**Hand-over after the clinic visit: robotic TMS system with neuronavigation**

The clinic treats patients with magnetic pulses to the brain. Staff now hold the coil by hand and lose the target when the head moves. They want a robot arm to hold the coil on the scalp, guided by an infrared camera that follows the head, with a patient chair. We expect to build 50 systems a year.

**Needs**
- Arm: 5 kg at the tool, at least 700 mm from shoulder to wrist. The coil must get to the crown and both temples of a seated patient.
- Tool face to ISO 9409-1-50-4-M6.
- The coil rests on the head with about 5 N and backs off at 20 N.
- Stimulator as chosen: three stacked instruments, the largest 455 x 370 mm. It gives 3 kV, 5 kA pulses of 200 J, three a second, and can supply cooling water at 22 °C. The coil's face stays under 41 °C.
- Patient and operator can each stop everything. With no power, the patient is freed by hand while the chair stands still.
- Chair: 1350 N on the seat. Lowered, the seat is no higher than 550 mm; it rises at least 300 mm. The backrest goes from flat to at least 60°.
- Camera: 1.7 kg, M8 thread in its back. Whatever carries it stands a push of a tenth of its own weight at 1.5 m.
- Everything comes in through a door 800 mm clear. At most 450 kg in all.
- One 230 V, 16 A outlet, 3000 W. IEC 60601-1 applies.

We have the usual machine, sheet metal, welding, plastics and electronics shops. Outside suppliers cast, forge, mould, extrude, print, upholster and coat, and sell drives and medical components.

## Design

**What has to stand where**

The camera must see the head, the arm must get round it, and the patient must be able to leave. My first thought is one frame for arm and chair, because then they can't shift against each other. But a chair with armrests comes to about 700 mm wide and so does a cart with the arm's controls, so side by side they are 1400 mm and the door is 800. I split the system into four: a cart with the arm, a chair, a camera column, and a trolley for the stimulator. The camera sees the head and the coil, so it corrects for where the units stand.

The camera could ride on the cart. There it would look at the head past the arm and coil. On its own column beyond the patient's feet, with a 570 mm boom, it looks back over the legs.

**The arm**

A coil on the scalp needs a place, a tilt and a handle direction. That is six freedoms, so six axes. I take 425 mm for the upper arm and 392 mm for the forearm: 817 mm from shoulder to wrist.

At full stretch, with the load centred 60 mm beyond the tool face, the 5 kg hangs about 1.0 m out: 5 x 9.81 x 1.0 = 49 N m. The links add about 60 N m by my estimate, so the shoulder sees some 110 N m. At the wrist, 5 kg at 0.19 m is 9 N m, and the wrist's own weight adds about 3. Two joint sizes cover this: 120 mm housings for the first three axes, 77 mm for the wrists. Each has a hollow 100:1 strain wave reducer, rated 67 and 7.8 N m, with peaks of 150 and 28. The ratings are for running at 2000 rpm, and a reducer that stands still doesn't wear. So full load can be held with the arm or the wrist stretched out level; only fast running there is for short spells.

The motors are frameless, their rotors on hollow shafts, so power and data run through the middle of each joint. For 180°/s they turn at 3000 rpm. A brake on the output would have to hold 110 N m; on the rotor it is about 1 N m. There a solenoid's pin catches a star wheel when power fails. The large wheel has 12 spokes, so once the pin is out the shoulder turns at most 360/12/100 = 0.3° before it catches, about 4 mm at the wrist. On a crown that presses on the head, with a force still to be worked out; if it is too high, the wheel needs finer spokes and a slimmer pin. The wheel slips at about 190 N m at the joint, below what the reducer bears for a moment.

Housings are A356, investment cast and then milled: the cored branch and pockets would waste a lot of solid bar, and 300 housings a year don't carry die-casting tools. The links are drawn 6061 tubes, 86 x 2.5 and 72 x 2, bonded and pinned on turned ends. At the upper tube's bored end 150 N m gives 150,000/12,100 = 12 MPa, so strength doesn't set the wall.

**A coil that can be taken off a head**

The coil is a figure of eight: two flat windings, about 90 mm across, of copper litz. By my estimate 12 J of each 200 J pulse stay as heat, or 36 W at three a second. Air behind a closed plastic case won't carry that off, so water runs in one seamless tube potted on the windings' backs, with no joint inside the coil. I expect the face 13 K over the water, about 35 °C. Film sensors on the copper make the stimulator cut out at 40 °C. Between copper and face lies an unbroken 1 mm polycarbonate sheet, then the case's 2 mm floor.

With the power off, a coil that comes off along the tool's axis would have to move into the head. So it slides sideways, in the plane of its face, on two dowels that stand 3 mm into a groove. Two thumb screws hold it. A six-axis force sensor behind it carries the ISO face.

The 32 mm hose follows the arm outside in split clamps, since it can't pass the joints. It goes down through a printed guide with a bell at each end and a 40 mm bore, which also passes the 38 mm coupling. Its slack loop under the deck pays out for 120° of base travel either way, and the controller has to keep to that.

**The cart**

The frame is welded from 40 x 3 tube on a 10 mm plate, with a 15 mm plate and a turned pad under the arm. Stretched forward, the arm tips the cart over its front wheels with about 123 N m. Frame and units, some 110 kg centred at least 270 mm behind those wheels, hold against it with 290 or more. All four castors lock, through two hexagon rods with pedals.

The transformer, controller, host and backup supply stand low on the base. The shells are 8 mm ABS, laser cut and bent hot; the deck is vacuum formed. At 50 a year neither earns an injection mould. Small shaped pieces such as caps, clamps and coil halves are printed in PA12.

**Lifting a patient from a low seat**

A telescopic column under the seat is the obvious lift. With the seat at the 550 mm allowed, 76 mm of cushion and pan and a 20 mm base plate leave 454 mm under it. An actuator for 300 mm of stroke is 170 + 300 = 470 mm long when closed. So I use a parallelogram with 495 mm links and an actuator lying aslant: 140 mm of stroke turns the links 42° and lifts the seat 348 mm.

Over that travel the thrust is at most 2.56 times the load. With 6000 N, that lifts 2340 N: the patient's 1350 N and 990 N of moving chair. A second actuator works a crank under the backrest with at least 69 mm of lever, so 410 N m. Half the patient at 350 mm asks about 240.

The frames are 10 mm laser-cut plate, welded, with reamed eyes, 16 mm axles in lined bushes, and shims picked to suit each frame. Self-locking screws with safety nuts hold the seat without power. Switch mats guard the gaps under seat and leg rest.

**The camera column**

Four legs put the castors 450 mm from the middle. The tipping line lies at 450 x cos 45° = 318 mm, less 30 for a castor turned inward and about 55 for boom and camera: 233 mm. A tenth of the weight at 1.5 m needs 150.

**Leads, assembly and service**

One mains strip feeds all. The cart has its own isolating transformer. The arm's lead carries 48 V and data to a keyed plug at its foot, then runs from board to board. The panel's sockets for camera, stimulator and chair are coded so that they can't be swapped.

Each joint is built on the bench and hung on the one before it with radial screws under a rubber ring; the caps go on once all its leads are plugged in, before the coil. The coil is wired and potted in its open case, then closed. The cart's far shell unscrews from outside, and clamps and gland are split, so the hose comes off whole.

**Check against the brief**

- Load: holding 5 kg is met by the reducers, with 110 and 12 N m under their peaks of 150 and 28. Through 100:1 the motors hold that with 1.1 and 0.12 N m, of the 1.4 and 0.5 they are rated for; how warm they get in a long hold, stretched out level, is to be tested. Lifting adds friction and acceleration, which have to be worked out for reducers and motors. Reach: met, 817 mm against 700.
- Crown and both temples: to be tested on the first set.
- Tool face: met, four M6 on a 50 mm circle, a 31.5 mm recess and a 6 mm pin hole. Contact at 5 N and retreat at 20 N: to be tested.
- Face under 41 °C: estimate 35 °C, to be tested.
- Stops: met, with buttons at keyboard, arm and patient's armrest, each for arm, chair and pulses. Freeing by hand: two thumb screws, and the chair stands still, but whether the coil slides under the force of a sunk arm is to be tested.
- Thrust: met, 2340 N for patient and moving chair. Seat load: open until links, axles and welds are worked out for 1350 N at the worst place, with the standard's safety factors. Lowest seat: met, about 465 mm against 550. Rise: met, 348 mm against 300. Backrest: met, level to 70° against 60°.
- Stimulator: met, its 455 mm stand on a trolley 465 wide. The coil's insulation at 3 kV: to be tested.
- Camera: met, on a bought tilt head for 3 kg with an M8 stud. Column push: met, 233 mm against 150.
- Door: met. The cart is 702 mm over blister and hose gland, the chair 708, the trolley's base 601. The column's star is 964 mm from leg to leg, so it has to go through turned by 45°, at about 712.
- Mass: estimate 340 kg; adding up the pieces gives nearer 390. Both are under 450, to be weighed.
- Power: running use is about 2130 W (arm 630, host 250, pulses 600, chair 290, console 60, losses 300), well below 3000 W. If the arm's peak (cart 1550 W) meets a full charger (2300 VA), the sum of 3850 passes the outlet's 3680, and the 3000 allowed, for seconds: missed there. The charger must be capped at 800 W, so that 1550 + 800 leaves 650: 290 for the chair's two actuators, 60 for the console and 300 for losses; its maker has to confirm that it still gives three pulses a second, which take 600.
- IEC 60601-1: missed, since it asks for safety after any single fault, and one in the arm's controller could crush the patient. The rest is to be tested, including static discharge on the data pair, whose clamp briefly lies above the transceiver's steady limit; series resistors or a tougher transceiver must cure that first.

One weak spot I can't accept: the arm has no hard stops, so the controller alone keeps it off itself, the cart and the chair, and a fault in it could crush the patient. A second, independent safety controller must watch every joint's angle, speed and motor current and the force on the coil, all read apart from the drives, and cut the 48 V at once at limits that have to be worked out and may slow the arm.

A smaller one stays open: a few force sensors in a hundred may need their dowel fit picked. The dowel must be flattened on the sides toward and away from the pilot, or its holes placed more closely.

The model below has none of these changes yet. I won't release it before the safety controller, the charger's cap and the open sums are settled.

design.py (build123d, millimetres) builds the pieces and their assembly, and ends with product, the parts list, where each made piece names the folder of its shop programs. Its other words: bodies: what moves as one, the first standing still; joins: how the copies of a body hold; joints: a tree, each at 0 in the pose drawn; stops: copies that meet at the end of a range; loops: pins that close a linkage; couples: gears, screws, belts and cables; cables: drawn only; order: each copy with the way it comes from, and how far; show: about six seconds of the product at work; beside: lies by the product; carries: the load of its use; yearly: how many are made in a year; spec: the ratings, loads, sizes and flows of such a product; drives: what moves each axis; tools: tool points with their payload. Part 1 of 7:

FILE: design.py
"""Robot-guided magnetic stimulation system: cart with six-axis arm and coil, chair, camera column, stimulator trolley."""

import math
from functools import cache
from types import SimpleNamespace

from build123d import *


# ---------------------------------------------------------------- sizes: fasteners
PITCH = {3: 0.5, 4: 0.7, 5: 0.8, 6: 1, 8: 1.25, 12: 1.75, 16: 1.5, 20: 1.5, 22: 1.5, 50: 1.5}
CLEAR = {3: 3.4, 4: 4.5, 5: 5.5, 6: 6.6, 8: 9, 12: 13}
HEAD = {3: 5.5, 4: 7, 5: 8.5, 6: 10, 8: 13}  # ISO 4762
KEY = {3: 2.5, 4: 3, 5: 4, 6: 5, 8: 6}
BUTTON = {4: (7.6, 2.2), 5: (9.5, 2.75), 6: (10.5, 3.3)}  # ISO 7380: head, height
NUT = {4: (7, 3.2), 6: (10, 5.2), 12: (18, 10.8)}  # ISO 4032: flats, height
LOCK_NUT, THIN_NUT = {4: 5, 12: 14.4}, {12: 6}  # heights to ISO 10511 and ISO 4035
CLIP = {8: (16, 1), 12: (23, 1.3)}  # DIN 6799 by its groove: outside, thickness
WASHER_T, LOCK_T, LUG_T = 1.6, 0.7, 0.8  # for M6: ISO 7089, DIN 6798, ring terminal
SUNK = 0.25  # countersunk heads lie this far under a round face
SLIP, BOND, GLUE_LINE = 0.05, 0.04, 0.15  # play of a spigot and of a bonded seat, off the shaft; gap at a formed shell's rim

# ---------------------------------------------------------------- sizes: arm
SEAT_Z = 1080  # the arm's mounting face
SHOULDER_Z, UPPER_ARM, FOREARM, WRIST_OUT, WRIST_STEP, TOOL_OUT = 162.5, 425, 392.2, 133.3, 99.7, 99.6
FOREARM_OUT = 6.7  # the forearm's middle, sideways from axis 1
POSE = (8, 45.3, -104.8, 95, 4, 10)

# A joint's z runs from its output seam toward its cap
LARGE = SimpleNamespace(
    name="Large", d=120, wall=4, branch_z=63.4, reach=74.4, branch_d=117, rim=(104, 124), top=133,
    step_d=114, band=11, band_d=119, socket_d=106, socket=12, seam_m=4, seam_n=8, seam_screw=10,
    flange_d=115, flange_t=9, flange_pcd=102, flange_n=12, m=4, body_d=90, seat=21, depth=27.5, input_z=54.5,
    hollow=29, input_d=35, input_end=42, input_pcd=35.5, output_d=76, output_pcd=57, output_n=12, flange_screw=16, output_screw=12,
    stator_d=85, stack=13, coil_end=5.5, gap_d=63, rotor_bore=51, stator_rim=2.2, rear=77.5,
    bearing=(50, 65), ball=3.75, balls=28, shaft_bore=43, tube=(25, 22), rear_m=4, rear_screw=16, rear_pcd=103, rear_start=60,
    post_pcd=96, post_n=4, post_start=45, upper_post=25, solenoid_d=13, solenoid_r=41.5, solenoid_at=90, brake_at=112, spokes=12,
    spring=(52.3, 61.6, 0.7, 2.8), springs=2, circlip=(47, 2, 2.15, 5.1, 6.9, 6.3),  # inside, outside, thickness, height; groove, thickness, groove's width, back, lug, gap
    wheel_d=79, hub_d=66, code_d=68, lines=590, magnet_d=38, magnet_bore=24, board_d=106, notch=11, leads_at=205, leads_r=40, wires=(4, 3), phase_d=2, cap_taper=(10, 4), cap_edge=4,
    plugs=((-24, -8), (-24, 14), (23, -16), (23, 16)), motor_plug_r=42,  # power and data, from the middle and from the notch
    tube_d=86, tube_wall=2.5, tube_pin_at=0, flare=22, collar=44, rated=67, peak=150)
SMALL = SimpleNamespace(
    name="Small", d=77, wall=3, branch_z=50, reach=49.7, branch_d=75, rim=(78, 89.5), top=103,
    step_d=72, band=8, band_d=76, socket_d=65, socket=10, seam_m=3, seam_n=6, seam_screw=8,
    flange_d=74, flange_t=7, flange_pcd=64, flange_n=8, m=3, body_d=54, seat=19, depth=26, input_z=51.5,
    hollow=14, input_d=18, input_end=27, input_pcd=20.5, output_d=45, output_pcd=34, output_n=8, flange_screw=12, output_screw=10,
    stator_d=60, stack=10, coil_end=4.5, gap_d=43, rotor_bore=33, stator_rim=1.8, rear=67.5,
    bearing=(30, 42), ball=3, balls=22, shaft_bore=27, tube=(12, 10), rear_m=3, rear_screw=12, rear_pcd=65, rear_start=30,
    post_pcd=59, post_n=3, post_start=60, upper_post=6, solenoid_d=10, solenoid_r=27.8, solenoid_at=105, brake_at=140, spokes=6,
    spring=(35, 41.6, 0.5, 2.5), springs=1, circlip=(28.6, 1.5, 1.6, 3.5, 5, 4.2),
    wheel_d=50, hub_d=42, code_d=46, lines=390, magnet_d=22, magnet_bore=11.5, board_d=69, notch=8, leads_at=215, leads_r=28.5, wires=(3, 2), phase_d=1.6, cap_taper=(11, 4), cap_edge=4,
    plugs=((-14, 3), (-12, 14.5), (15.5, 0), (16, 12)), motor_plug_r=23.5,
    tube_d=72, tube_wall=2, tube_pin_at=270, flare=0, collar=6, rated=7.8, peak=28)
RATIO, JOINT_SPEED, SLOTS, POLES = 100, 180, 18, 20
SEAM_GAP, WEAR_T, STEP_OVER, BLEND = 0.3, 1.5, 1, 1.5  # the wear ring squeezes the flat ring by 1.2: 10 and 13 %
GASKET_T, GASKET_SQUEEZED, GASKET_W = 3, 2, 3  # foam, under each cap
BEARING_B, REAR_T, LOWER_POST, BOARD_T, STUD, LEAD_HOLE = 7, 7, 15, 1.6, 6, 8
SOLENOID_L, CATCH_D, CATCH_T, CATCH_STROKE = 9, 10, 3, 2
WHEEL_UP, WHEEL_T, SPOKE_W, SHAFT_UP, HUB_H, BUSH_DOWN = 13, 1.5, 4, 19, 2.2, 5.5  # above the rear flange's seat
SHAFT_WEB, INPUT_N, TUBE_SPIGOT, CAP_WALL, CAP_SEAT = 4, 6, 25, 2, 2.5
PILOT, MAGNET_T, PUSH_ON, MOTOR_NOTCH, BRAKE_NOTCH = 2.5, 2.5, 0.02, 4, 2.5  # the encoders' hubs are so much tighter than their seats; a weak retaining compound secures them, and yields to a puller
CODE_PITCH = 25.4 / 75  # of the AEDR-8300-1K2's grating
TUBE_BORED, TUBE_BOND, TUBE_PIN = 0.5, 0.1, (3, 6)  # a link tube's ends are bored true, so much over the drawn bore
for j in (LARGE, SMALL):
    j.stack_z = j.seat + j.depth + 2 + j.coil_end
    j.rear_d = j.d - 2 * j.wall
    j.board_z = j.rear + REAR_T + LOWER_POST
    j.post_top = j.board_z + BOARD_T + j.upper_post
    j.shaft_end = j.rear + SHAFT_UP
    j.ring_l = j.band + STEP_OVER
    j.seam_z = 0.2 - j.ring_l / 2
    j.output_web = j.output_screw - 1.5 * j.m + 0.5 if j is SMALL else 7
    j.tube_seat = j.output_web - 1.2
    j.neck = j.stator_d / 2 - j.stator_rim + (1 if j is LARGE else 0.6)  # round the windings, where the stator stops
    j.pilot_r = j.neck - BOND / 2 if j is LARGE else j.stator_d / 2
    j.code_r = j.lines * CODE_PITCH / (2 * math.pi)
    j.tube_bore = j.tube_d - 2 * j.tube_wall + TUBE_BORED
    j.spring_z = j.rear + WHEEL_UP - j.spring[3] - (j.springs - 1) * j.spring[2]
LONG_REACH = WRIST_OUT - FOREARM_OUT - SMALL.branch_z  # the second wrist housing's branch

FOOT_D, FOOT_RIM, FOOT_CONE, FOOT_H = 151, 10, 72, SHOULDER_Z - LARGE.branch_z
FOOT_PCD, FOOT_HOLE, FOOT_PAD, FLUTE_D, FLUTE_R, FOOT_DOWEL = 132, 8.5, 12, 40, 79, 8
FOOT_SLOT, FOOT_LEAD_Z, GLAND_R, GLAND_SEAT, ARM_PLUG = 10, 26, 65, 31, (26, 44, 46)  # the angled plug: across, out to its bend, and on from there
ELBOW_DROP, ELBOW_REACH, ELBOW_DEEP, ELBOW_END_D = LARGE.reach - FOREARM_OUT, 72, 114, 92
TOOL_D, TOOL_FACE_D, TOOL_BOSS, TOOL_L = 75, 63, 6.5, TOOL_OUT - SMALL.branch_z
TOOL_RECESS, TOOL_PCD, TOOL_PIN = 31.5, 50, 6  # ISO 9409-1-50-4-M6
SENSOR_L, SENSOR_PCD, SENSOR_PILOT, SENSOR_PIN, SENSOR_WAY, TOOL_WEB, TOOL_SOCKET_Z = 22, 46, 34, 4, 12, 5, -16.5
TOOL_SUPPLY, TOOL_SUPPLY_X = (14, 24, 8), -16

HOSE_D, CLAMP_W, CLAMP_WALL, CLAMP_EAR, CLAMP_GAP = 32, 18, 6, 8, 2
UPPER_CLAMPS, UPPER_STANDOFF = (143, 303), 92
FORE_CLAMP, FORE_STANDOFF, FORE_ROLL, FORE_SKEW = 218, 57, 68, 21
COUPLING_D, COUPLING_L, COUPLING_TAIL = 36, 160, 32
COUPLING_NECK, COUPLING_BEAD, COUPLING_PEG = CLAMP_W + 0.4, 1.5, (5, 2)  # the clamp lies between two beads, and two pegs clock the coupling in it
COUPLING_SCREWS, COUPLING_ROLL, WING_KNOB = ((55, 16.5), (108, 18), (162, 18)), -32, (38, 14, 24)  # each screw along the coupling and out from its axis; across the wings, up to them and over them

ADAPTER_D, ADAPTER_T, ADAPTER_SPIGOT, COIL_PCD = 112, 9, 4, 98
COIL_SEAT, GUIDE_PINS, GUIDE_OUT, THUMB_SCREW = (66, 124), (0, 28), 3, (20, 4, 11.5, 16)  # DIN 464 M5: head, its thickness, height, length. With both out, the coil slides off its two dowels
COIL_R, COIL_Y, COIL_WAIST, COIL_TOP, COIL_SPLIT, COIL_FACE, COIL_WALL, COIL_ROUND, COIL_DRAFT = 56, 47, 90, 13, 96, 126, 3, 26, 5
COIL_FLOOR, BARRIER_T, COIL_LIP, HEAT_SENSOR, HEAT_SENSOR_R = 2, 1, 4, (4, 36, 0.5), 32  # each sensor's tip lies on the middle turns
WINDING_R, WINDING_T, WINDING_H, WINDING_PITCH, WINDING_TURNS, WINDING_TURN = 15, 2.1, 11, 2.5, 12, 40  # litz of 1900 strands of 0.1: 16 uH with the cable, and 1.25 T on the face at 5 kA
WINDING_OUT, WINDING_Z, COIL_LEAD_D = WINDING_R + WINDING_TURNS * WINDING_PITCH, COIL_FACE - COIL_FLOOR - BARRIER_T - HEAT_SENSOR[2] - WINDING_H, 8
COOLING_D, COOLING_BORE, COOLING_R, COOLING_PITCH, COOLING_HALF_TURNS, COOLING_RISE, COOLING_RAMP = 4, 3, 43.5, 4.5, 13, 30, (18, 42)
COOLING_Z = WINDING_Z - 1 - COOLING_D / 2  # glass cloth keeps 1 of resin between copper and tube
RESIN_Z = COOLING_Z - COOLING_D / 2 - 1.5
DAM_Z = RESIN_Z - 2
HANDLE_L, HANDLE_W, HANDLE_H, HANDLE_ROUND, DRAIN_AT = 148, 56, 50, 6, (15, 18)  # the handle lies flat, 5 behind the face
HOOD_SCREWS, HOOD_BOSS, HOOD_WELL, HOOD_SEAT = [(-39, 0), *[(x, y) for x in (62, 118) for y in (-20, 20)]], 14, 10, 6
CUFF_D, CUFF_NECK, CUFF_BORE, CUFF_L, CUFF_IN, CUFF_SEAT = 38, 33, 25, 40, 7, 18
CORE_AT, TUBE_AT, SENSOR_LEAD_D = (4.5, 5), (COIL_Y - COOLING_R, COIL_SPLIT - DAM_Z + COOLING_D / 2 + 0.5), 4  # the pulse leads and the water tubes in the hose: to each side, and toward the arm
BALL_D, BALL_GRIP, MARKER_T, MARKER_ARM, MARKER_POST = 11.5, 0.09, 4, 9, (4, 6, 5)  # a post's diameter, and its length in and under its ball
MARKERS = {"coil": [(-42, 18), (38, 28), (46, -22), (-28, -25)], "head": [(-38, 10), (34, 38), (-30, 60), (42, -20)],
           "pointer": [(8, 66), (-30, 34), (46, 22), (-34, -32)]}  # on each frame the six distances differ by 4 or more, and no triangle comes twice
MARKER_SCREWS, HEAD_BAND = [(-48, y) for y in (-11, 11)], (170, 25, 2)
POINTER_GRIP, POINTER_SHAFT, POINTER_TIP = (12, -95, 15), (6, 180, 16), 170  # across, from and to; across, length and point

# ---------------------------------------------------------------- sizes: cart
CART_HALF, CART_REAR, CART_FRONT, CART_CORNER, SHELL_T = 320, -775, 130, 130, 8
DECK_SLOPE, SHELL_TOP, SHELL_LOW, SHELL_REAR_LOW = 18.5, 1000, 30, 124  # the shell's top edge is taken at x = 0
RECESS_X, RECESS_TOP, RECESS_SLOPE, SHELF_Z, SHELF_SLOPE, RECESS_R = -124, 835, 31, 217, -21, 60
LINER_T, DOOR_T = 5, 4
DECK_DOWN, DECK_H, DECK_WALL, DECK_EDGE, DECK_BORDER, DECK_FIELD = 10, 34, 4, 12, 42, 5
PODIUM_REAR, PODIUM_HALF, PODIUM_BACK, PODIUM_SIDE = -104, 208, 38, 30
BLISTER_AT, BLISTER_L, BLISTER_H, BLISTER_T, BLISTER_WALL = (-475, 497), 330, 104, 14, 2.7
CASTOR_H, CASTOR_WHEEL, CASTOR_TRAIL, CASTOR_STEM, BASE_T = 100, 75, 30, 25, 10
ROD_Y, ROD_Z, ROD_AF, ROD_X, ROD_LUG_X, BRAKE_PEDAL, BRAKE_TURN = 235, 150, 11, (-812, 10), -755, (38, 140, 6), 30  # a rod locks the two castors of its side
CART_CASTORS, LOCK_STEM, LOCK_FLANGE, LOCK_SCREWS = [(x, y) for y in (-ROD_Y, ROD_Y) for x in (-620, -20)], (32, 66), (76, 44, 8), (-28, 28)
POST, POST_WALL, POST_Y, POST_X = 40, 3, 150, (-735, -165)
BASE_X, BASE_HALF, RAIL_X, CHEEK_T, PLATE_T, PAD_T, PAD_BORE, PLATE_X = (-762, 60), 305, (-794, 50), 6, 15, 15, 96, (-92, 70)
BASE_WINDOWS = ((-685, -527, -175, 175), (-468, -232, -190, 190), (-120, 25, -160, 160))
BAR_W, BAR_T, BAR_HALF, BARS = 40, 8, 310, ((-759, 660), (-759, 250), (-189, 700))
CLEAT, CLEAT_T, CLEAT_X = 44, 16, (-520, -220)
SHELL_POSTS = [(POST_X[0], 230), (POST_X[0], 680), (POST_X[1], 230), (POST_X[1], 850)]  # the far shell comes off from outside
STAND_X, STAND_BAR_Z, STAND_D, STAND_STUD = -158, 930, 30, 17
HOSE_AT, LEAD_AT, VIDEO_AT, HOSE_OUT = (-122, -86), (-122, 86), (-190, 40), (-300, 760)
GUIDE_BORE, GUIDE_D, GUIDE_MOUTH, GUIDE_Z, GUIDE_FLANGE, GUIDE_SCREWS = 40, 54, 62, (890, SEAT_Z), (94, 6), (-39, 39)  # the hose slides in it, and its coupling passes
HOSE_GLAND = (50, 60, 48, 20, 10)  # M50 x 1.5: thread, across flats, height, the thread's length, the nut's height
LEDGE_STOP, DECK_STOP, STOP_HOLE = (-112, -200), (-60, 185), 22.5  # one at the keyboard, one beside the arm
POWER_KEY, RESET_KEY, KEY_DEEP, LEDGE_LEADS = (-112, -140), (-112, -95), 34, [(-745, y) for y in (-100, -75, -50)]
LEDGE_RIM = (8, 2)  # the top stands in from the rim, and over it
LEDGE_AT, LEDGE_TILT, LEDGE_L, LEDGE_W, LEDGE_H, LEDGE_WALL, WEDGE_T, WEDGE_Y = (-505, 880), 6.5, 300, 590, 46, 3, 20, 200
MONITOR_AT, MONITOR_YAW, MONITOR_W, MONITOR_H, MONITOR_T, MONITOR_BACK = (-360, 0, 1210), -4.5, 500, 385, 14, 34
PANEL_Z, PANEL_W, PANEL_H, PANEL_T = 500, 2 * POST_Y + 20, 380, 2
CONTROL_BOX, HOST, TRANSFORMER, BACKUP = (268, 423, 475), (180, 150, 330), (180, 140, 190), (180, 100, 220)
UNIT_AT = ((-350, 0), (-606, -130), (-606, 25), (-606, 155))
EARTH_AT, STRIP_AT, STRIP_YAW, STRIP = (-200, -60), (510, 335), 11, (340, 110, 36)
FAN, FAN_PITCH, FAN_Y, FAN_Z = 80, 71.5, 70, 560

# ---------------------------------------------------------------- sizes: chair (x from head to foot)
CHAIR_AT, CHAIR_YAW = (678, -207), -7
CHAIR_BASE_T, CHAIR_HALF, FLOOR_COVER_L, FLOOR_WALL, COVER_WALL = 20, 245, 500, 2.8, 3
LIFT_TOP, LIFT_SPAN, LINK_L, LINK_DIP = (790, 240), 95, 495, 9
APRON_SCREWS, LINK_HOLES, TIE_AT, BACK_TIE_AT = ((-380, 0), (-110, 0)), (-160, -215, -270, -325), -425, 520
BEAM, BEAM_WALL, SEAT_BEAM_X, BACK_BEAM_X, VENT = 40, 3, 665, -110, (25, 6)  # tubes that take the recliner's thrust into the frames
BASE_SLOTS, BASE_OPENINGS = (50, 470, 86, 100), ((500, 660, -135, 135), (800, 878, -85, 85), (955, 1065, -85, 85))  # slots narrower than a heel, under the floor cover
CORD_CLIP, PEDAL_CLIP, CHAIR_EARTH, MAT = (540, 170), (680, 140), (950, -140), (150, 420, -205, 205)
HOOD_MAT, PATIENT_STOP = (808, 910, -185, 185), (660, 562)
CHAIR_T, CHAIR_INNER, TAB_T, BUSH_FLANGE, SHIM_T, SIDE_PLAY = 10, 100, 6, 1, 1, 0.3  # each shim is picked to suit the welded frames
AXLE_D, AXLE_GROOVE, BUSH_D, PIN_D, PIN_GROOVE, EYE_D = 16, 12, 18, 10, 8, 10.2
LIFT_FOOT, LIFT_LEVER, LIFT_STROKE, BACK_FOOT, BACK_CRANK, BACK_STROKE = (713, 47), 360, 140, (590, 312), 87, 100
ACTUATOR_BODY, ACTUATOR_LEAD = 170, (-41.4, 0, -2)  # pin to pin less the stroke, and where its lead leaves
WEB_WINDOW, PAN_NOTCH = (-265, -200, -25, 25, 10), (40, 40, 10)  # room for the recliner's gearbox, and for its tube: deep, wide, corner
HINGE, BACK_ANGLE, CRANK_LAG = (270, 370), 62, 27
PAN = ((335, 322), (748, 394), (1255, 352))  # underside of the seat pan
PAN_T, PAN_HALF, KNEE_R, SEAT_HALF, FOOT_HALF, SEAT_T, LEG_T, CUSHION_R = 3, 205, 60, 250, 222, 76, 54, 22
BACK_PLAN = [(75, -225, 45), (330, -235, 300), (585, -105, 70), (585, 105, 70), (330, 235, 300), (75, 225, 45)]
BACK_PAN_N, BACK_DEEP, BACK_CUSHION = 25, (92, 42), (58, 34)
STEM, STEM_W, STEM_T, STEM_TILT, HEADREST_UP, HEADREST_L, HEADREST_W, HEADREST_SHELL, HEADREST_PAD = (345, 600), 60, 8, 15, 108, 176, 200, 22, 42
STEM_DIVE, KNUCKLE_Z, KNUCKLE_FOOT, KNUCKLE_R, KNUCKLE_SCREWS, BRACKET_SCREWS, HEADREST_TILT = 595, -40, 14, 11, (-10, 10), (-26, 26), (-12, 18)
STEM_RUN, STEM_PLAY, STEM_BEND, STEM_STOP_X, BRIDGES, BRIDGE_T, BOSS_L = 110, 0.4, 12, 360, (470, 562), 10, 16
KNOB_D, KNOB_H, KNOB_HUB, KNOB_STUD = 40, 26, (14, 13), 40  # DIN 6336
HIP_PAD = [(128, 470, 30), (188, 322, 45), (290, 326, 60), (392, 392, 50), (402, 516, 36), (318, 520, 60), (240, 466, 60), (152, 522, 26)]
HIP_T, HIP_PLATE_T, HIP_COVER, HIP_WINDOW = 26, 8, 14, [(176, 448, 8), (208, 362, 10), (240, 362, 10), (250, 404, 16), (356, 412, 14), (364, 482, 12), (326, 482, 14), (240, 424, 40)]  # two pads close round each plate
ARM_PAD = [(299, 277, 26), (383, 281, 26), (377, 398, 57), (428, 500, 67), (712, 536, 24), (696, 600, 30), (388, 564, 90), (341, 442, 100), (280, 372, 24)]
ARMREST = [(304, 284, 14), (376, 287, 14), (370, 400, 64), (423, 506, 74), (703, 542, 14), (691, 584, 16), (396, 550, 76), (348, 438, 106), (288, 370, 17)]  # the core: 15 of foam over it and on each side
STUB_AT, STUB, STUB_OUT, ARMREST_T, ARM_FOAM, SCREW_CAP_D = (340, 304), (60, 20), 319, 20, 15, 19
DRUM = [(122, 282, 40), (150, 38, 135), (405, 34, 125), (428, 282, 40)]
DRUM_IN, DRUM_DEEP, DRUM_POSTS = 118, 84, ((300, 116), (300, 222))
HUMP = [(1162, -90, 55), (1162, 75, 60), (955, 322, 90), (730, 322, 200), (530, 175, 150), (516, -90, 55)]
HUMP_IN, HUMP_DEEP, HUMP_OPEN, HUMP_POSTS = 190, 76, 775, ((830, 70), (815, 195))
HUMP_SKIRT, BACK_WELT, HEADREST_COWL = (80, 4), (16, 2), (-10, 48, 40, 22)  # top and stand-out; height and stand-out; from, to, half its width, height
POST_D, COVER_EDGE, BAND_POSTS = 16, 18, ((897, -70), (897, 70))
PEDAL_AT, PEDAL_YAW, PEDAL_H = (447, -362), 69, 44
PEDAL_PLAN = [(-165, -112, 60), (40, -118, 160), (168, -70, 70), (168, 70, 70), (40, 118, 160), (-165, 112, 60)]

# ---------------------------------------------------------------- sizes: camera column and trolley
COLUMN_AT, COLUMN_YAW, COLUMN_W, COLUMN_D, COLUMN_SIDE_T, COLUMN_SKIN = (2075, 300), 17, 190, 172, 2.5, 1.5
COLUMN_TOP, COLUMN_SLOPE, COLUMN_R, COLUMN_BACK, COLUMN_FOOT, GRIP_D = 945, 13, 70, 275, 325, 32
COLUMN_SLOT = (105, 850, 120, 46)
COLUMN_CASTOR, COLUMN_LEG, COLUMN_WAIST, COLUMN_BASE_Y = 450, 32, 108, 113  # it stands a push of 15 % of its weight at 1.5 m
POLE_AT, POLE_D, POLE_WALL, POLE_TOP, POLE_CAP, POLE_SPIGOT, FRICTION_T = (95, 115), 62, 2, 1400, 30, 70, 2
POLE_BUSH = (22, 15)  # its hole, and its depth in the pole
BOOM_HEADING, BOOM_RISE, BOOM_D, BOOM_WALL, BOOM_IN, BOOM_UP, BOOM_BEND, BOOM_L, BOOM_COLLAR = -115, 8, 40, 3, 98, 14, 80, 570, 12
NOSE_D, NOSE_UP, NOSE_DOWN, TILT_DOWN, CAMERA_AT = 70, 32, 68, 21, (164, -90, 29)
SWING, STOP_T, STOP_IN, PLUG_T, BOOM_WAY, TILT_FLANGE, TILT_SCREWS = 90, 6, 9.5, 3, 16, 4, [(x, y) for x in (-14, 14) for y in (-23, 23)]
CAMERA_YAW, CAMERA_L, CAMERA_H, CAMERA_D, CAMERA_EYES, CAMERA_TILT = 33, 430, 68, 50, 136, (-15, 35)
WINDOW_D, BEZEL_D, LAMP_AT, COLLAR_PLINTH = 20, 30, (49, -6), (156, 108, 14)
TROLLEY_AT, TROLLEY_YAW, TROLLEY_W, TROLLEY_D, TROLLEY_POST = (365, 690), 12, 465, 400, 30
SHELVES, SHELF_LIP, SHELF_T, APRON_Z = (285, 480, 680), 35, 1.5, 130
BUMPER, BIN_RAIL, BIN_RAIL_Z = (20, 6, 48), (10, 6), (142, 205)
STIMULATOR, CONSOLE = (455, 370, 152), (290, 230, 78)

# ---------------------------------------------------------------- places
UP, DOWN = (Align.CENTER, Align.CENTER, Align.MIN), (Align.CENTER, Align.CENTER, Align.MAX)
CUT, FLIP = Mode.SUBTRACT, Rot(180, 0, 0)


def tan(angle):
    return math.tan(math.radians(angle))


def polar(r, angle, about=(0, 0)):
    return about[0] + r * math.cos(math.radians(angle)), about[1] + r * math.sin(math.radians(angle))


def frame(origin, x, z):
    return Plane(origin, x_dir=x, z_dir=z).location


def circle_of(d, count, z=0, start=0):
    return [Rot(0, 0, start + 360 * k / count) * Pos(d / 2, 0, z) for k in range(count)]


def turned_over(spots):
    return [at * FLIP for at in spots]


def seam_spots(j, under=0):
    """Where the radial screws of a seam stand, with z outward."""
    return [at * Rot(0, 90, 0) for at in circle_of(j.step_d - 2 * under, j.seam_n, j.seam_z, 180 / j.seam_n)]


def branch(j, reach=None):
    """The socket at a housing's branch, with z outward."""
    return Pos(reach or j.reach, 0, j.branch_z) * Rot(0, 90, 0)


def board_plug(j, at_notch, pair):
    """Where a pair ends on a drive board: power (0) or data (1), from the notch or from the middle."""
    return j.plugs[2 * at_notch + pair]


def motor_plug(j):
    return polar(j.motor_plug_r, j.leads_at)


def brake_plug(j):
    return polar(j.board_d / 2 - 7.5, j.brake_at)


def board_notches(j):
    """Middle and radius of the ways up for the bus, the motor's leads and the brake's."""
    return [((j.rear_d / 2, 0), j.notch), (polar(j.board_d / 2, j.leads_at), MOTOR_NOTCH), (polar(j.board_d / 2, j.brake_at), BRAKE_NOTCH)]


def tube_pin(j):
    """Where a cross pin clocks a tube end in its tube, with z outward."""
    return Rot(0, 0, j.tube_pin_at) * Pos(j.tube_d / 2, 0, j.collar + TUBE_SPIGOT / 2) * Rot(0, 90, 0)


def solenoid_spot(j):
    return Rot(0, 0, j.solenoid_at) * Pos(j.solenoid_r, 0, j.rear)


def lead_spot(j, z):
    return Pos(*polar(j.leads_r, j.leads_at), z)


FOOT, GLAND = Pos(0, 0, SEAT_Z), Pos(-GLAND_R, 0, FOOT_LEAD_Z) * Rot(0, -90, 0)
TURRET = FOOT * Rot(0, 0, POSE[0])
UPPER = TURRET * Pos(0, 0, SHOULDER_Z) * Rot(90, 0, 0) * Rot(0, 0, POSE[1])
FORE = UPPER * Pos(UPPER_ARM, 0, 0) * Rot(0, 0, POSE[2])
WRIST_1 = FORE * Pos(FOREARM, 0, WRIST_OUT) * Rot(0, 0, POSE[3])
WRIST_2 = WRIST_1 * Pos(WRIST_STEP, 0, 0) * Rot(0, 90, 0) * Rot(0, 0, POSE[4] - 90)
IN_WRIST = frame((SMALL.branch_z, 0, 0), (0, 0, -1), (-1, 0, 0))
HOUSINGS = [TURRET * Pos(0, 0, FOOT_H) * Rot(0, 0, -90), UPPER * Pos(0, 0, LARGE.reach), UPPER * Pos(UPPER_ARM, 0, LARGE.reach) * Rot(0, 0, 180),
            FORE * Pos(FOREARM, 0, FOREARM_OUT + SMALL.branch_z) * Rot(0, 180, 0), WRIST_1 * IN_WRIST, WRIST_2 * IN_WRIST]
OUTPUTS = [FOOT * Pos(0, 0, FOOT_H), HOUSINGS[0] * branch(LARGE), FORE * Pos(0, 0, LARGE.reach),
           HOUSINGS[4] * branch(SMALL, LONG_REACH), HOUSINGS[5] * branch(SMALL), HOUSINGS[5] * Rot(0, 0, POSE[5])]
ELBOW_BRANCH = Pos(ELBOW_REACH, 0, -ELBOW_DROP) * Rot(0, 90, 0)
LARGE.housings, SMALL.housings, LARGE.outputs, SMALL.outputs = HOUSINGS[:3], HOUSINGS[3:], OUTPUTS[:3], OUTPUTS[3:]
LARGE.tube_ends = [HOUSINGS[1] * branch(LARGE), HOUSINGS[2] * branch(LARGE)]
SMALL.tube_ends = [OUTPUTS[2] * ELBOW_BRANCH, HOUSINGS[3] * branch(SMALL)]
LARGE.tube_l = UPPER_ARM - 2 * (LARGE.reach + LARGE.collar)
SMALL.tube_l = FOREARM - ELBOW_REACH - SMALL.reach - 2 * SMALL.collar
for j in (LARGE, SMALL):
    j.tube_at, j.tube_pins = j.tube_ends[0] * Pos(0, 0, j.collar), [at * tube_pin(j) for at in j.tube_ends]
COIL = OUTPUTS[5] * Pos(0, 0, -TOOL_L) * FLIP
SENSOR = Pos(0, 0, SENSOR_L - TOOL_L)  # its back, seen from the last output
CUFF = Pos(HANDLE_L, 0, COIL_SPLIT) * Rot(0, 90, 0)  # its x points toward the arm
COIL_MARKER = frame((-ADAPTER_D / 2 - 0.5, 0, -10), (0, 1, 0), (-1, 0, 0))
UPPER_CLAMP_AT = [UPPER * frame((x, 0, LARGE.reach + LARGE.branch_z), (0, 1, 0), (1, 0, 0)) for x in UPPER_CLAMPS]
FORE_CLAMP_AT = FORE * frame((FORE_CLAMP, 0, FOREARM_OUT), (0, *polar(1, FORE_ROLL)), (1, 0, 0))
COUPLING = FORE_CLAMP_AT * Pos(FORE_STANDOFF, 0, 0) * Rot(180 - FORE_SKEW, 0, 0)

BASE_TOP = CASTOR_H + BASE_T
DECK = Pos(0, 0, SHELL_TOP) * Rot(0, -DECK_SLOPE, 0) * Pos(0, 0, -DECK_DOWN)  # the plane of the deck's rim
RAIL_TOP = DECK_H + DECK_FIELD - DECK_WALL  # above that plane
LEDGE = Pos(LEDGE_AT[0], 0, LEDGE_AT[1]) * Rot(0, -LEDGE_TILT, 0) * Pos(-LEDGE_L / 2, 0, 0)
MONITOR = Pos(MONITOR_AT) * Rot(0, 0, MONITOR_YAW) * frame((0, 0, 0), (0, 1, 0), (1, 0, 0))
DOOR = frame((BARS[0][0] - BAR_T / 2, 0, 0), (0, -1, 0), (-1, 0, 0))
LINER_X = RECESS_X - 2  # the liner's face
PANEL = frame((LINER_X, 0, PANEL_Z), (0, 1, 0), (1, 0, 0))

CHAIR = Pos(*CHAIR_AT, 0) * Rot(0, 0, CHAIR_YAW)
LINK_OUT = CHAIR_INNER - SIDE_PLAY - SHIM_T - BUSH_FLANGE
LIFT_LOW = (LIFT_TOP[0], LIFT_TOP[1] - LIFT_SPAN)
SEAT_TOP, SEAT_LOW = polar(LINK_L, 180 + LINK_DIP, LIFT_TOP), polar(LINK_L, 180 + LINK_DIP, LIFT_LOW)
LIFT_EYE, BACK_EYE = polar(LIFT_LEVER, 180 + LINK_DIP, LIFT_TOP), polar(BACK_CRANK, 270 - CRANK_LAG, HINGE)
AXLES = (LIFT_TOP, LIFT_LOW, SEAT_TOP, SEAT_LOW, HINGE)
UPPER_LINK, LOWER_LINK = Pos(*LIFT_TOP) * Rot(0, 0, LINK_DIP), Pos(*LIFT_LOW) * Rot(0, 0, LINK_DIP)  # seen from the side
BACK_SIDE = Pos(*HINGE) * Rot(0, 0, -BACK_ANGLE)  # x runs down the backrest, y toward the patient
BACK = CHAIR * Pos(HINGE[0], 0, HINGE[1]) * Rot(0, BACK_ANGLE, 0) * Rot(0, 0, 180)  # x runs up it, z toward the patient
BACK_FACE = BACK_PAN_N + PAN_T
PAN_SLOPE = math.degrees(math.atan2(PAN[1][1] - PAN[0][1], PAN[1][0] - PAN[0][0]))
HEADREST = BACK * Pos(STEM[1], 0, BACK_FACE) * Rot(0, STEM_TILT, 0) * Pos(HEADREST_UP, 0, STEM_T)
PEDAL = Pos(*PEDAL_AT, 0) * Rot(0, 0, PEDAL_YAW)


def side(y, on=Location()):
    """A plate that is drawn from the side, with its first face at y and its thickness toward the viewer."""
    return on * Pos(0, y, 0) * Rot(90, 0, 0)


def both_sides(inner, thickness, on=Location()):
    return [side(-inner, on), side(inner + thickness, on)]


def actuator_at(foot, eye, turn=0):
    return CHAIR * Pos(foot[0], 0, foot[1]) * Rot(0, math.degrees(math.atan2(eye[0] - foot[0], eye[1] - foot[1])), 0) * Rot(0, 0, turn)


LIFT_ACTUATOR, BACK_ACTUATOR = actuator_at(LIFT_FOOT, LIFT_EYE, 180), actuator_at(BACK_FOOT, BACK_EYE)
LIFT_OUT = math.dist(LIFT_FOOT, LIFT_EYE) - ACTUATOR_BODY - LIFT_STROKE  # how far each rod stands out
BACK_OUT = math.dist(BACK_FOOT, BACK_EYE) - ACTUATOR_BODY - BACK_STROKE

COLUMN = Pos(*COLUMN_AT, 0) * Rot(0, 0, COLUMN_YAW)
COLUMN_MIDDLE = COLUMN * Pos(COLUMN_W / 2, COLUMN_BASE_Y, 0)
POLE = COLUMN * Pos(*POLE_AT, 0)
SWIVEL = POLE * Pos(0, 0, POLE_TOP + POLE_CAP + FRICTION_T) * Rot(0, 0, BOOM_HEADING - COLUMN_YAW)
BOOM = Pos(BOOM_BEND, 0, BOOM_UP) * Rot(0, -BOOM_RISE, 0) * Pos(0, 0, BOOM_BEND)  # where the boom's straight starts
NOSE = SWIVEL * BOOM * Pos(BOOM_L - 10, 0, 0)
TILT = NOSE * Rot(0, 0, CAMERA_YAW) * Pos(0, 0, -NOSE_DOWN - TILT_DOWN)  # x is the tilt axis, the camera looks along -y
CAMERA, NOSE_WAY = TILT * Pos(CAMERA_AT), Pos(8, 0, 0) * Rot(0, 135, 0)
TROLLEY = Pos(*TROLLEY_AT, 0) * Rot(0, 0, TROLLEY_YAW) * Pos(-TROLLEY_W / 2, TROLLEY_D / 2, 0)
TROLLEY_POSTS = [(x * (TROLLEY_W - TROLLEY_POST) / 2, y * (TROLLEY_D - TROLLEY_POST - 8) / 2) for x in (-1, 1) for y in (-1, 1)]
TROLLEY_CASTORS = [(x * (TROLLEY_W / 2 + 40), y * (TROLLEY_D / 2 + 20)) for x in (-1, 1) for y in (-1, 1)]
COLUMN_CASTORS = [polar(COLUMN_CASTOR, 90 * k) for k in range(4)]
CASTORS = [on * Pos(x, y, CASTOR_H) * Rot(0, 0, turn) for on, spots, turn in ((COLUMN_MIDDLE, COLUMN_CASTORS, 90), (TROLLEY, TROLLEY_CASTORS, -70)) for x, y in spots]
LOCK_CASTORS, RODS = [Pos(x, y, CASTOR_H) for x, y in CART_CASTORS], [Pos(0, y, ROD_Z) for y in (-ROD_Y, ROD_Y)]


# ---------------------------------------------------------------- sketches and features that many pieces use
def edges_through(points, closed):
    """Straights through (x, y) points; a third number rounds that corner, or chamfers it if it is negative."""
    spots, edges, corners = [Vector(*p[:2]) for p in points], [], []
    for k, p in enumerate(points):
        size, at = p[2] if len(p) > 2 else 0, spots[k]
        if not size:
            corners.append((at, at, None))
            continue
        back, on = (spots[k - 1] - at).normalized(), (spots[(k + 1) % len(spots)] - at).normalized()
        half = math.radians(back.get_angle(on)) / 2
        leg = size / math.tan(half) if size > 0 else -size
        a, b = at + back * leg, at + on * leg
        crown = at + (back + on).normalized() * (size / math.sin(half) - size)
        corners.append((a, b, Edge.make_three_point_arc(a, crown, b) if size > 0 else Edge.make_line(a, b)))
    for k, (_, leaves, edge) in enumerate(corners):
        edges += [edge] if edge else []
        arrives = corners[(k + 1) % len(corners)][0]
        if (closed or k < len(corners) - 1) and (arrives - leaves).length > 1e-6:
            edges.append(Edge.make_line(leaves, arrives))
    return edges


def outline(points, plane=Plane.XY):
    """A face through those points, looking along the plane's z."""
    face = Face(Wire(edges_through(points, True)))
    return plane * (face if face.normal_at().Z > 0 else Face(Wire(edges_through(points[::-1], True))))


def section(points):
    """The half section of a turned piece, through (radius, z) points."""
    return outline(points, Plane.XZ)


def beside(points, by, closed=False):
    """The same path, moved to its left."""
    out = []
    for k, p in enumerate(points):
        ways = [(Vector(*points[b % len(points)][:2]) - Vector(*points[a][:2])).normalized() for a, b in ((k - 1, k), (k, k + 1)) if closed or 0 <= a and b < len(points)]
        left = Vector(0, 0, 1).cross(ways[0] + ways[-1]).normalized()
        at = Vector(*p[:2]) + left * (by / left.dot(Vector(0, 0, 1).cross(ways[0])))
        out.append((at.X, at.Y, p[2] - math.copysign(1, ways[0].cross(ways[-1]).Z) * by) if len(p) > 2 and p[2] else (at.X, at.Y))
    return out


def strip(path, thickness, plane=Plane.XY):
    """The section of a bent sheet, which lies left of its path."""
    return outline([*path, *beside(path, thickness)[::-1]], plane)


def round_eye(eye, r, before, after):
    """The corner that takes an anticlockwise outline round an eye, from one point to another."""
    def touch(p, way):
        angle = math.atan2(p[1] - eye[1], p[0] - eye[0]) + way * math.acos(r / math.dist(p[:2], eye))
        return Vector(math.cos(angle), math.sin(angle))
    a, b = touch(before, 1), touch(after, -1)
    tip = Vector(*eye) + (a + b) * (r / (1 + a.dot(b)))
    return tip.X, tip.Y, r


def box_plan(x0, x1, y0, y1, r=0):
    return [(x0, y0, r), (x1, y0, r), (x1, y1, r), (x0, y1, r)]


def bore(d, depth):
    """A hole down from each current place."""
    Cylinder(d / 2, depth, align=DOWN, mode=CUT)


def tapped(m, depth):
    """A blind thread down from each current place, drilled three pitches further."""
    bore(m, depth)
    bore(m - PITCH[m], depth + 3 * PITCH[m])


def countersunk(m, depth, sunk=0):
    r, mouth = CLEAR[m] / 2, 1.12 * m + sunk
    add(Solid.revolve(section([(0, -depth), (r, -depth), (r, r - mouth), (mouth + 1, 1), (0, 1)]), 360, Axis.Z), mode=CUT)


def swollen(core, by):
    """A convex core, grown all round: its edges get that radius."""
    return core.solid().offset_3d([], by, kind=Kind.ARC).solid()


def tapered(plan, z0, z1, draft):
    """A block on that plan at z = 0, which narrows upward."""
    block = Solid.extrude(outline(plan, Plane.XY.offset(z0)), Vector(0, 0, z1 - z0))
    return block.draft([face for face in block.faces() if abs(face.normal_at().Z) < 0.5], Plane.XY, draft)


# ---------------------------------------------------------------- standard parts
def key_socket(m, top, depth):
    extrude(outline([polar(KEY[m] / math.sqrt(3), 60 * k) for k in range(6)], Plane.XY.offset(top)), -depth, mode=CUT)


@cache
def make_cap_screw(m, length):
    with BuildPart() as screw:
        revolve(section([(0, -length), (m / 2, -length, -0.1 * m), (m / 2, 0), (HEAD[m] / 2, 0), (HEAD[m] / 2, m, -0.08 * m), (0, m)]), Axis.Z)
        key_socket(m, m, 0.55 * m)
    return screw.part


@cache
def make_countersunk_screw(m, length):
    with BuildPart() as screw:
        revolve(section([(0, -length), (m / 2, -length, -0.1 * m), (m / 2, -0.62 * m), (1.12 * m, 0), (0, 0)]), Axis.Z)
        key_socket(m, 0, 0.4 * m)
    return screw.part


@cache
def make_button_screw(m, length):
    d, h = BUTTON[m]
    with BuildPart() as screw:
        revolve(section([(0, -length), (m / 2, -length, -0.1 * m), (m / 2, 0), (d / 2, 0), (d / 2, 0.15 * h), (0.33 * d, h, 0.6 * h), (0, h)]), Axis.Z)
        key_socket(m - 1, h, 0.6 * h)
    return screw.part


@cache
def make_nut(m, height=None):
    with BuildPart() as nut:
        with BuildSketch():
            RegularPolygon(NUT[m][0] / 2, 6, major_radius=False)
            Circle(m / 2, mode=CUT)
        extrude(amount=height or NUT[m][1])
    return nut.part


@cache
def make_lock_nut(m):
    flats, height = NUT[m]
    with BuildPart() as nut:
        add(make_nut(m))
        revolve(section([(m / 2, height), (0.47 * flats, height), (0.47 * flats, LOCK_NUT[m], -0.07 * flats), (m / 2, LOCK_NUT[m])]), Axis.Z)
    return nut.part


@cache
def make_arm_socket():
    with BuildPart() as socket:
        with BuildSketch():
            RegularPolygon(12.5, 6, major_radius=False)
        extrude(amount=4)
        revolve(section([(0, -8), (10, -8), (10, 0), (11.5, 0), (11.5, 20), (9.5, 20), (9.5, 6), (0, 6)]), Axis.Z)
        with Locations((9.2, 0, 6)):
            Box(1.4, 2, 14, align=UP)  # key
    return socket.part


@cache
def make_arm_plug():
    d, bend, end = ARM_PLUG
    with BuildPart() as plug:
        revolve(section([(11.5, 10), (d / 2, 10, -0.5), (d / 2, 28), (d / 2 - 2, 28), (d / 2 - 2, bend + d / 2 - 1, 6), (0, bend + d / 2 - 1), (0, 20), (11.5, 20)]), Axis.Z)
        with Locations(Pos(0, 0, bend) * Rot(-90, 0, 0)):
            Cone(d / 2 - 3, d / 2 - 5, end, align=UP)
    return plug.part


@cache
def make_thumb_screw():
    d, disc, high, length = THUMB_SCREW
    with BuildPart() as screw:
        revolve(section([(0, -length), (2.5, -length, -0.5), (2.5, 0), (d / 4, 0), (d / 4, high - disc), (d / 2, high - disc, -0.5), (d / 2, high, -0.5), (0, high)]), Axis.Z)
        with Locations((0, 0, high)), PolarLocations(d / 2, 24):
            Box(0.7, 0.7, disc, rotation=(0, 0, 45), align=DOWN, mode=CUT)  # knurl
    return screw.part


@cache
def make_lead_bush(d, length):
    with BuildPart() as bush:
        revolve(section([(d / 2 - 0.8, -length), (d / 2 - 0.2, -length, -0.3), (d / 2 - 0.2, 0), (d / 2 + 1, 0), (d / 2 + 1, 0.8), (d / 2 - 0.8, 0.8, 0.7)]), Axis.Z)
    return bush.part


@cache
def make_wing_knob():
    wide, low, high = WING_KNOB
    with BuildPart() as knob:
        with BuildSketch(Plane.XY.offset(low)):
            SlotOverall(wide, 16)
        extrude(amount=high - low)
        fillet(knob.edges().group_by(Axis.Z)[-1], 4)
        Cylinder(4, low, align=UP)
        Cylinder(2, 12, align=UP, mode=CUT)
    return knob.part


@cache
def make_dowel(d, length):
    with BuildPart() as pin:
        revolve(section([(0, 0), (d / 2, 0, -0.1 * d), (d / 2, length, -0.1 * d), (0, length)]), Axis.Z)
    return pin.part


@cache
def make_standoff(length):
    with BuildPart() as standoff:
        with BuildSketch():
            RegularPolygon(2.75, 6, major_radius=False, rotation=30)
        extrude(amount=length)
        Cylinder(1.5, STUD, align=DOWN)
        with Locations((0, 0, length)):
            bore(3, min(STUD, length - 2))
    return standoff.part


def make_insert(m):
    return ring(m, m + 1, -10, 0)


def make_washer():
    return ring(6.4, 12, 0, WASHER_T)


@cache
def make_clip(groove):
    with BuildPart() as clip:
        with BuildSketch():
            Circle(CLIP[groove][0] / 2)
            Circle(groove / 2, mode=CUT)
            Polygon((0, -0.42 * groove), (0.36 * groove, -0.42 * groove), (groove, -0.5 * groove), (groove, 0.5 * groove), (0.36 * groove, 0.42 * groove), (0, 0.42 * groove), align=None, mode=CUT)
        extrude(amount=CLIP[groove][1])
    return clip.part


@cache
def ring(inner, outer, z0, z1, edge=0):
    with BuildPart() as piece:
        revolve(section(box_plan(inner / 2, outer / 2, z0, z1, -edge)), Axis.Z)
    return piece.part


# ---------------------------------------------------------------- joints: bought units, all
def per_size(function):
    """Builds a joint's piece once for each size."""
    built = {}
    return lambda j, *more: built[j.name, more] if (j.name, more) in built else built.setdefault((j.name, more), function(j, *more))

@per_size
def make_reducer(j):
    """Its flange seats on z = 0, and its output looks up."""
    with BuildPart() as case:
        with Locations((0, 0, -j.depth)):
            Cylinder(j.body_d / 2, j.depth + j.seat - 1, align=UP)
        chamfer(case.edges().filter_by(GeomType.CIRCLE), 0.8)
        Cylinder(j.flange_d / 2, j.flange_t, align=UP)
        with Locations(*circle_of(j.flange_pcd, j.flange_n, j.flange_t)):
            bore(j.m + 0.5, j.flange_t)
        revolve(section(box_plan(j.body_d / 2 - 0.4, j.body_d / 2 + 1, -0.8 * j.depth, 0.5 - 0.8 * j.depth)), Axis.Z, mode=CUT)  # joint of the input cover
        with Locations(*circle_of(0.86 * j.body_d, 6, 2 - j.depth, 30)):
            bore(0.07 * j.body_d, 2)  # its sunk screws
        with Locations((0, 0, j.seat)):
            bore(j.output_d + 0.9, j.seat - 2)
            bore(j.input_d + 0.9, j.seat + j.depth)
    return case.part


@per_size
def make_reducer_output(j):
    with BuildPart() as disc:
        revolve(section([(j.input_d / 2 + 0.45, 2.3), (j.output_d / 2, 2.3, -0.5), (j.output_d / 2, j.seat, -0.5), (j.input_d / 2 + 0.45, j.seat)]), Axis.Z)
        with Locations(*circle_of(j.output_pcd, j.output_n, j.seat)):
            bore(j.m, 1.5 * j.m)
        with Locations((0, 0, j.seat)):
            bore(j.input_d + 5, 1)  # seat of the shaft's seal
    return disc.part


@per_size
def make_reducer_input(j):
    low, step, top = j.seat - j.input_z, -j.depth - 0.4, j.seat + 1
    with BuildPart() as shaft:
        revolve(section([(j.hollow / 2, top, -0.5), (j.input_d / 2, top, -0.5), (j.input_d / 2, step), (j.input_end / 2, step), (j.input_end / 2, low), (j.hollow / 2, low)]), Axis.Z)
        with Locations(*turned_over(circle_of(j.input_pcd, INPUT_N, low))):
            bore(3, 4.5)
    return shaft.part


@per_size
def make_stator(j):
    with BuildPart() as stack:
        with BuildSketch():
            Circle(j.stator_d / 2)
            Circle(j.gap_d / 2, mode=CUT)
            with PolarLocations(j.gap_d / 2, SLOTS):
                Rectangle(2.4, 1.2, mode=CUT)  # slot mouths
        extrude(amount=j.stack)
    return stack.part


@per_size
def make_windings(j):
    inner, outer, edge = j.gap_d / 2 + 1.3, j.stator_d / 2 - j.stator_rim, -0.3 * j.coil_end
    with BuildPart() as windings:
        for z, end in ((0, -j.coil_end), (j.stack, j.stack + j.coil_end)):
            revolve(section([(inner, z), (outer, z), (outer, end, edge), (inner, end, edge)]), Axis.Z)
            with Locations(*circle_of(inner + outer, SLOTS, end)):
                Box(outer - inner + 2, 0.5 + j.stator_d / 150, 1.5 * j.coil_end, mode=CUT)  # between the coils
    return windings.part


@per_size
def make_rotor(j):
    outer = j.gap_d / 2 - 0.6
    with BuildPart() as rotor:
        with BuildSketch(Plane.XY.offset(-2)):
            Circle(outer)
            Circle(j.rotor_bore / 2, mode=CUT)
            with PolarLocations(outer, POLES):
                Rectangle(1.1 * (outer - j.rotor_bore / 2), 0.5, mode=CUT)  # between the magnets
        extrude(amount=j.stack + 4)
    return rotor.part


@per_size
def make_bearing_ring(j, outer):
    middle = sum(j.bearing) / 4
    r0, r1 = (middle + 0.3 * j.ball, j.bearing[1] / 2) if outer else (j.bearing[0] / 2, middle - 0.3 * j.ball)
    with BuildPart() as race:
        with BuildSketch(Plane.XZ):
            add(outline(box_plan(r0, r1, 0, BEARING_B, -0.04 * BEARING_B)))
            with Locations((middle, BEARING_B / 2)):
                Circle(0.52 * j.ball, mode=CUT)
        revolve(axis=Axis.Z)
    return race.part


@per_size
def make_bearing_balls(j):
    middle, z = sum(j.bearing) / 4, BEARING_B / 2
    with BuildPart() as balls:
        revolve(section(box_plan(middle - 0.175 * j.ball, middle + 0.175 * j.ball, z - 0.2 * j.ball, z + 0.6 * j.ball)), Axis.Z)  # cage
        with Locations(*circle_of(2 * middle, j.balls, z)):
            Sphere(j.ball / 2)
    return balls.part


@per_size
def make_solenoid(j):
    with BuildPart() as can:
        Cylinder(j.solenoid_d / 2, SOLENOID_L, align=UP)
        with Locations((0, 0, SOLENOID_L)):
            bore(4.1, SOLENOID_L - 1)
    return can.part


@cache
def make_plunger():
    with BuildPart() as plunger:
        revolve(section([(0, 1), (2, 1), (2, SOLENOID_L + 0.5), (1.5, SOLENOID_L + 0.5), (1.5, SOLENOID_L + 0.5 + CATCH_T, -0.3), (0, SOLENOID_L + 0.5 + CATCH_T)]), Axis.Z)
    return plunger.part


@per_size
def make_wave_spring(j):
    """Three waves, at the working height."""
    inner, outer, thickness, high = j.spring
    wave = (high - thickness) / 2
    rims = [Edge.make_spline([(*polar(d / 2, a), wave + wave * math.cos(math.radians(3 * a))) for a in range(0, 360, 10)], periodic=True) for d in (inner, outer)]
    with BuildPart() as spring:
        extrude(Face.make_surface_from_curves(*rims), thickness, dir=(0, 0, 1))
    return spring.part


@per_size
def make_circlip(j):
    """To DIN 471."""
    groove, thickness, _, back, lug, gap = j.circlip
    with BuildPart() as clip:
        with BuildSketch():
            with Locations((0, 0.2 * back)):
                Circle(groove / 2 + 0.8 * back)
            Rectangle(gap + 1.5 * lug, groove, align=(Align.CENTER, Align.MAX))
            Circle(groove / 2 + lug, mode=Mode.INTERSECT)
            Circle(groove / 2, mode=CUT)
            Rectangle(gap, groove, align=(Align.CENTER, Align.MAX), mode=CUT)
            with Locations((0, -groove / 2 - 0.5 * lug)), GridLocations(gap + 0.75 * lug, 0, 2, 1):
                Circle(0.19 * lug, mode=CUT)  # for the pliers
        extrude(amount=thickness)
    return clip.part


@per_size
def make_code_disc(j):
    r, top = (j.bearing[0] - BOND - PUSH_ON) / 2, j.shaft_end
    with BuildPart() as disc:
        revolve(section([(r, top - HUB_H), (r + 3.5, top - HUB_H), (r + 3.5, top - 1), (j.code_d / 2, top - 1), (j.code_d / 2, top), (r, top)]), Axis.Z)
    return disc.part


def make_magnet_ring(j):
    return ring(j.magnet_bore, j.magnet_d, j.shaft_end - 1, j.shaft_end - 1 + MAGNET_T)


# ---------------------------------------------------------------- joints: made pieces
def socket_profile(j):
    """From the root of the flat ring's step, over the end face, to the floor of the socket."""
    root = -j.ring_l
    return [(j.step_d / 2, root), (j.step_d / 2, 0, -0.3), (j.socket_d / 2, 0, -0.5), (j.socket_d / 2, -j.socket)]


def cut_socket(j, at):
    root = -j.ring_l
    cutter = section([(0, -j.socket), (0, 1), (j.d / 2, 1), (j.d / 2, root), *socket_profile(j)])
    revolve(at * cutter, Axis(at.position, Plane(at).z_dir), mode=CUT)


def drill_socket(j, at=Location()):
    with Locations(*[at * spot for spot in seam_spots(j)]):
        countersunk(j.seam_m, (j.step_d - j.socket_d) / 2 + 1, SUNK)


def tap_spigot(j):
    wall = (j.step_d - j.socket_d) / 2
    with Locations(*seam_spots(j, wall)):
        tapped(j.seam_m, j.seam_screw + SUNK - wall + 1.5)


def cap_plane(j):
    """The slanted seam between housing and cap."""
    return Plane((0, 0, sum(j.rim) / 2), z_dir=(j.rim[0] - j.rim[1], 0, j.d))


def housing_bore(j):
    """Skirt, reducer's seat, stator's seat and room for the rear flange. The large stator goes in from the front and the small one from the rear, each against a shoulder."""
    skirt, stator, behind, end = j.flange_d / 2 + 0.15, j.stator_d / 2 + BOND / 2, j.seat + j.depth + 0.5, j.stack_z + j.stack
    seat = [(stator, behind, -0.5), (stator, end), (j.neck, end), (j.neck, j.rear, -0.3)] if j is LARGE else [(j.neck, behind), (j.neck, j.stack_z), (stator, j.stack_z), (stator, j.rear, -0.3)]
    return [(skirt, 0), (skirt, j.seat), (j.body_d / 2, j.seat, -0.5), (j.body_d / 2, behind), *seat, (j.rear_d / 2, j.rear), (j.rear_d / 2, j.top)]


@per_size
def housing_outside(j, reach, stock=0):
    with BuildPart() as body:
        with Locations((0, 0, SEAM_GAP - stock)):
            Cylinder(j.d / 2, j.top, align=UP)
        with Locations(branch(j, reach + stock)):
            Cylinder(j.branch_d / 2, reach + stock, align=DOWN)
        fillet(body.edges().filter_by(GeomType.BSPLINE), BLEND)
        split(bisect_by=cap_plane(j), keep=Keep.BOTTOM)
    return body.part


@per_size
def branch_room(j, reach):
    """The cored way from the branch's socket to the rear of the motor."""
    floor = max(j.body_d, j.stator_d) / 2 + j.wall
    with BuildPart() as room:
        with BuildSketch(Plane.YZ.offset(floor)) as way:
            with Locations((0, j.branch_z)):
                Circle(j.socket_d / 2 - 4)
            with Locations((0, j.seat + 4 * j.m)):
                Rectangle(j.d, j.d, align=(Align.CENTER, Align.MAX), mode=CUT)
            fillet(way.vertices().group_by(Axis.Y)[0], 4)
        extrude(amount=reach - floor)
        fillet(room.edges().group_by(Axis.X)[0], BLEND)
    return room.part


@per_size
def wall_pockets(j):
    """Cored between the large stator's sleeve and the outer wall."""
    with BuildPart() as pockets:
        with BuildSketch(Plane.XY.offset(j.seat + j.depth + 4)) as gaps:
            Circle(j.rear_d / 2 - 2.2)
            Circle(j.stator_d / 2 + 3, mode=CUT)
            with PolarLocations(j.rear_pcd / 2, 3, j.rear_start):
                Rectangle(20, 13, mode=CUT)  # ribs for the rear flange's screws
            Polygon((0, 0), polar(2 * j.d, -j.rear_start), polar(2 * j.d, j.rear_start), align=None, mode=CUT)  # none toward the branch
            fillet(gaps.vertices(), 3)
        extrude(amount=j.rear)
        fillet(pockets.edges().group_by(Axis.Z)[0], 2)
    return pockets.part
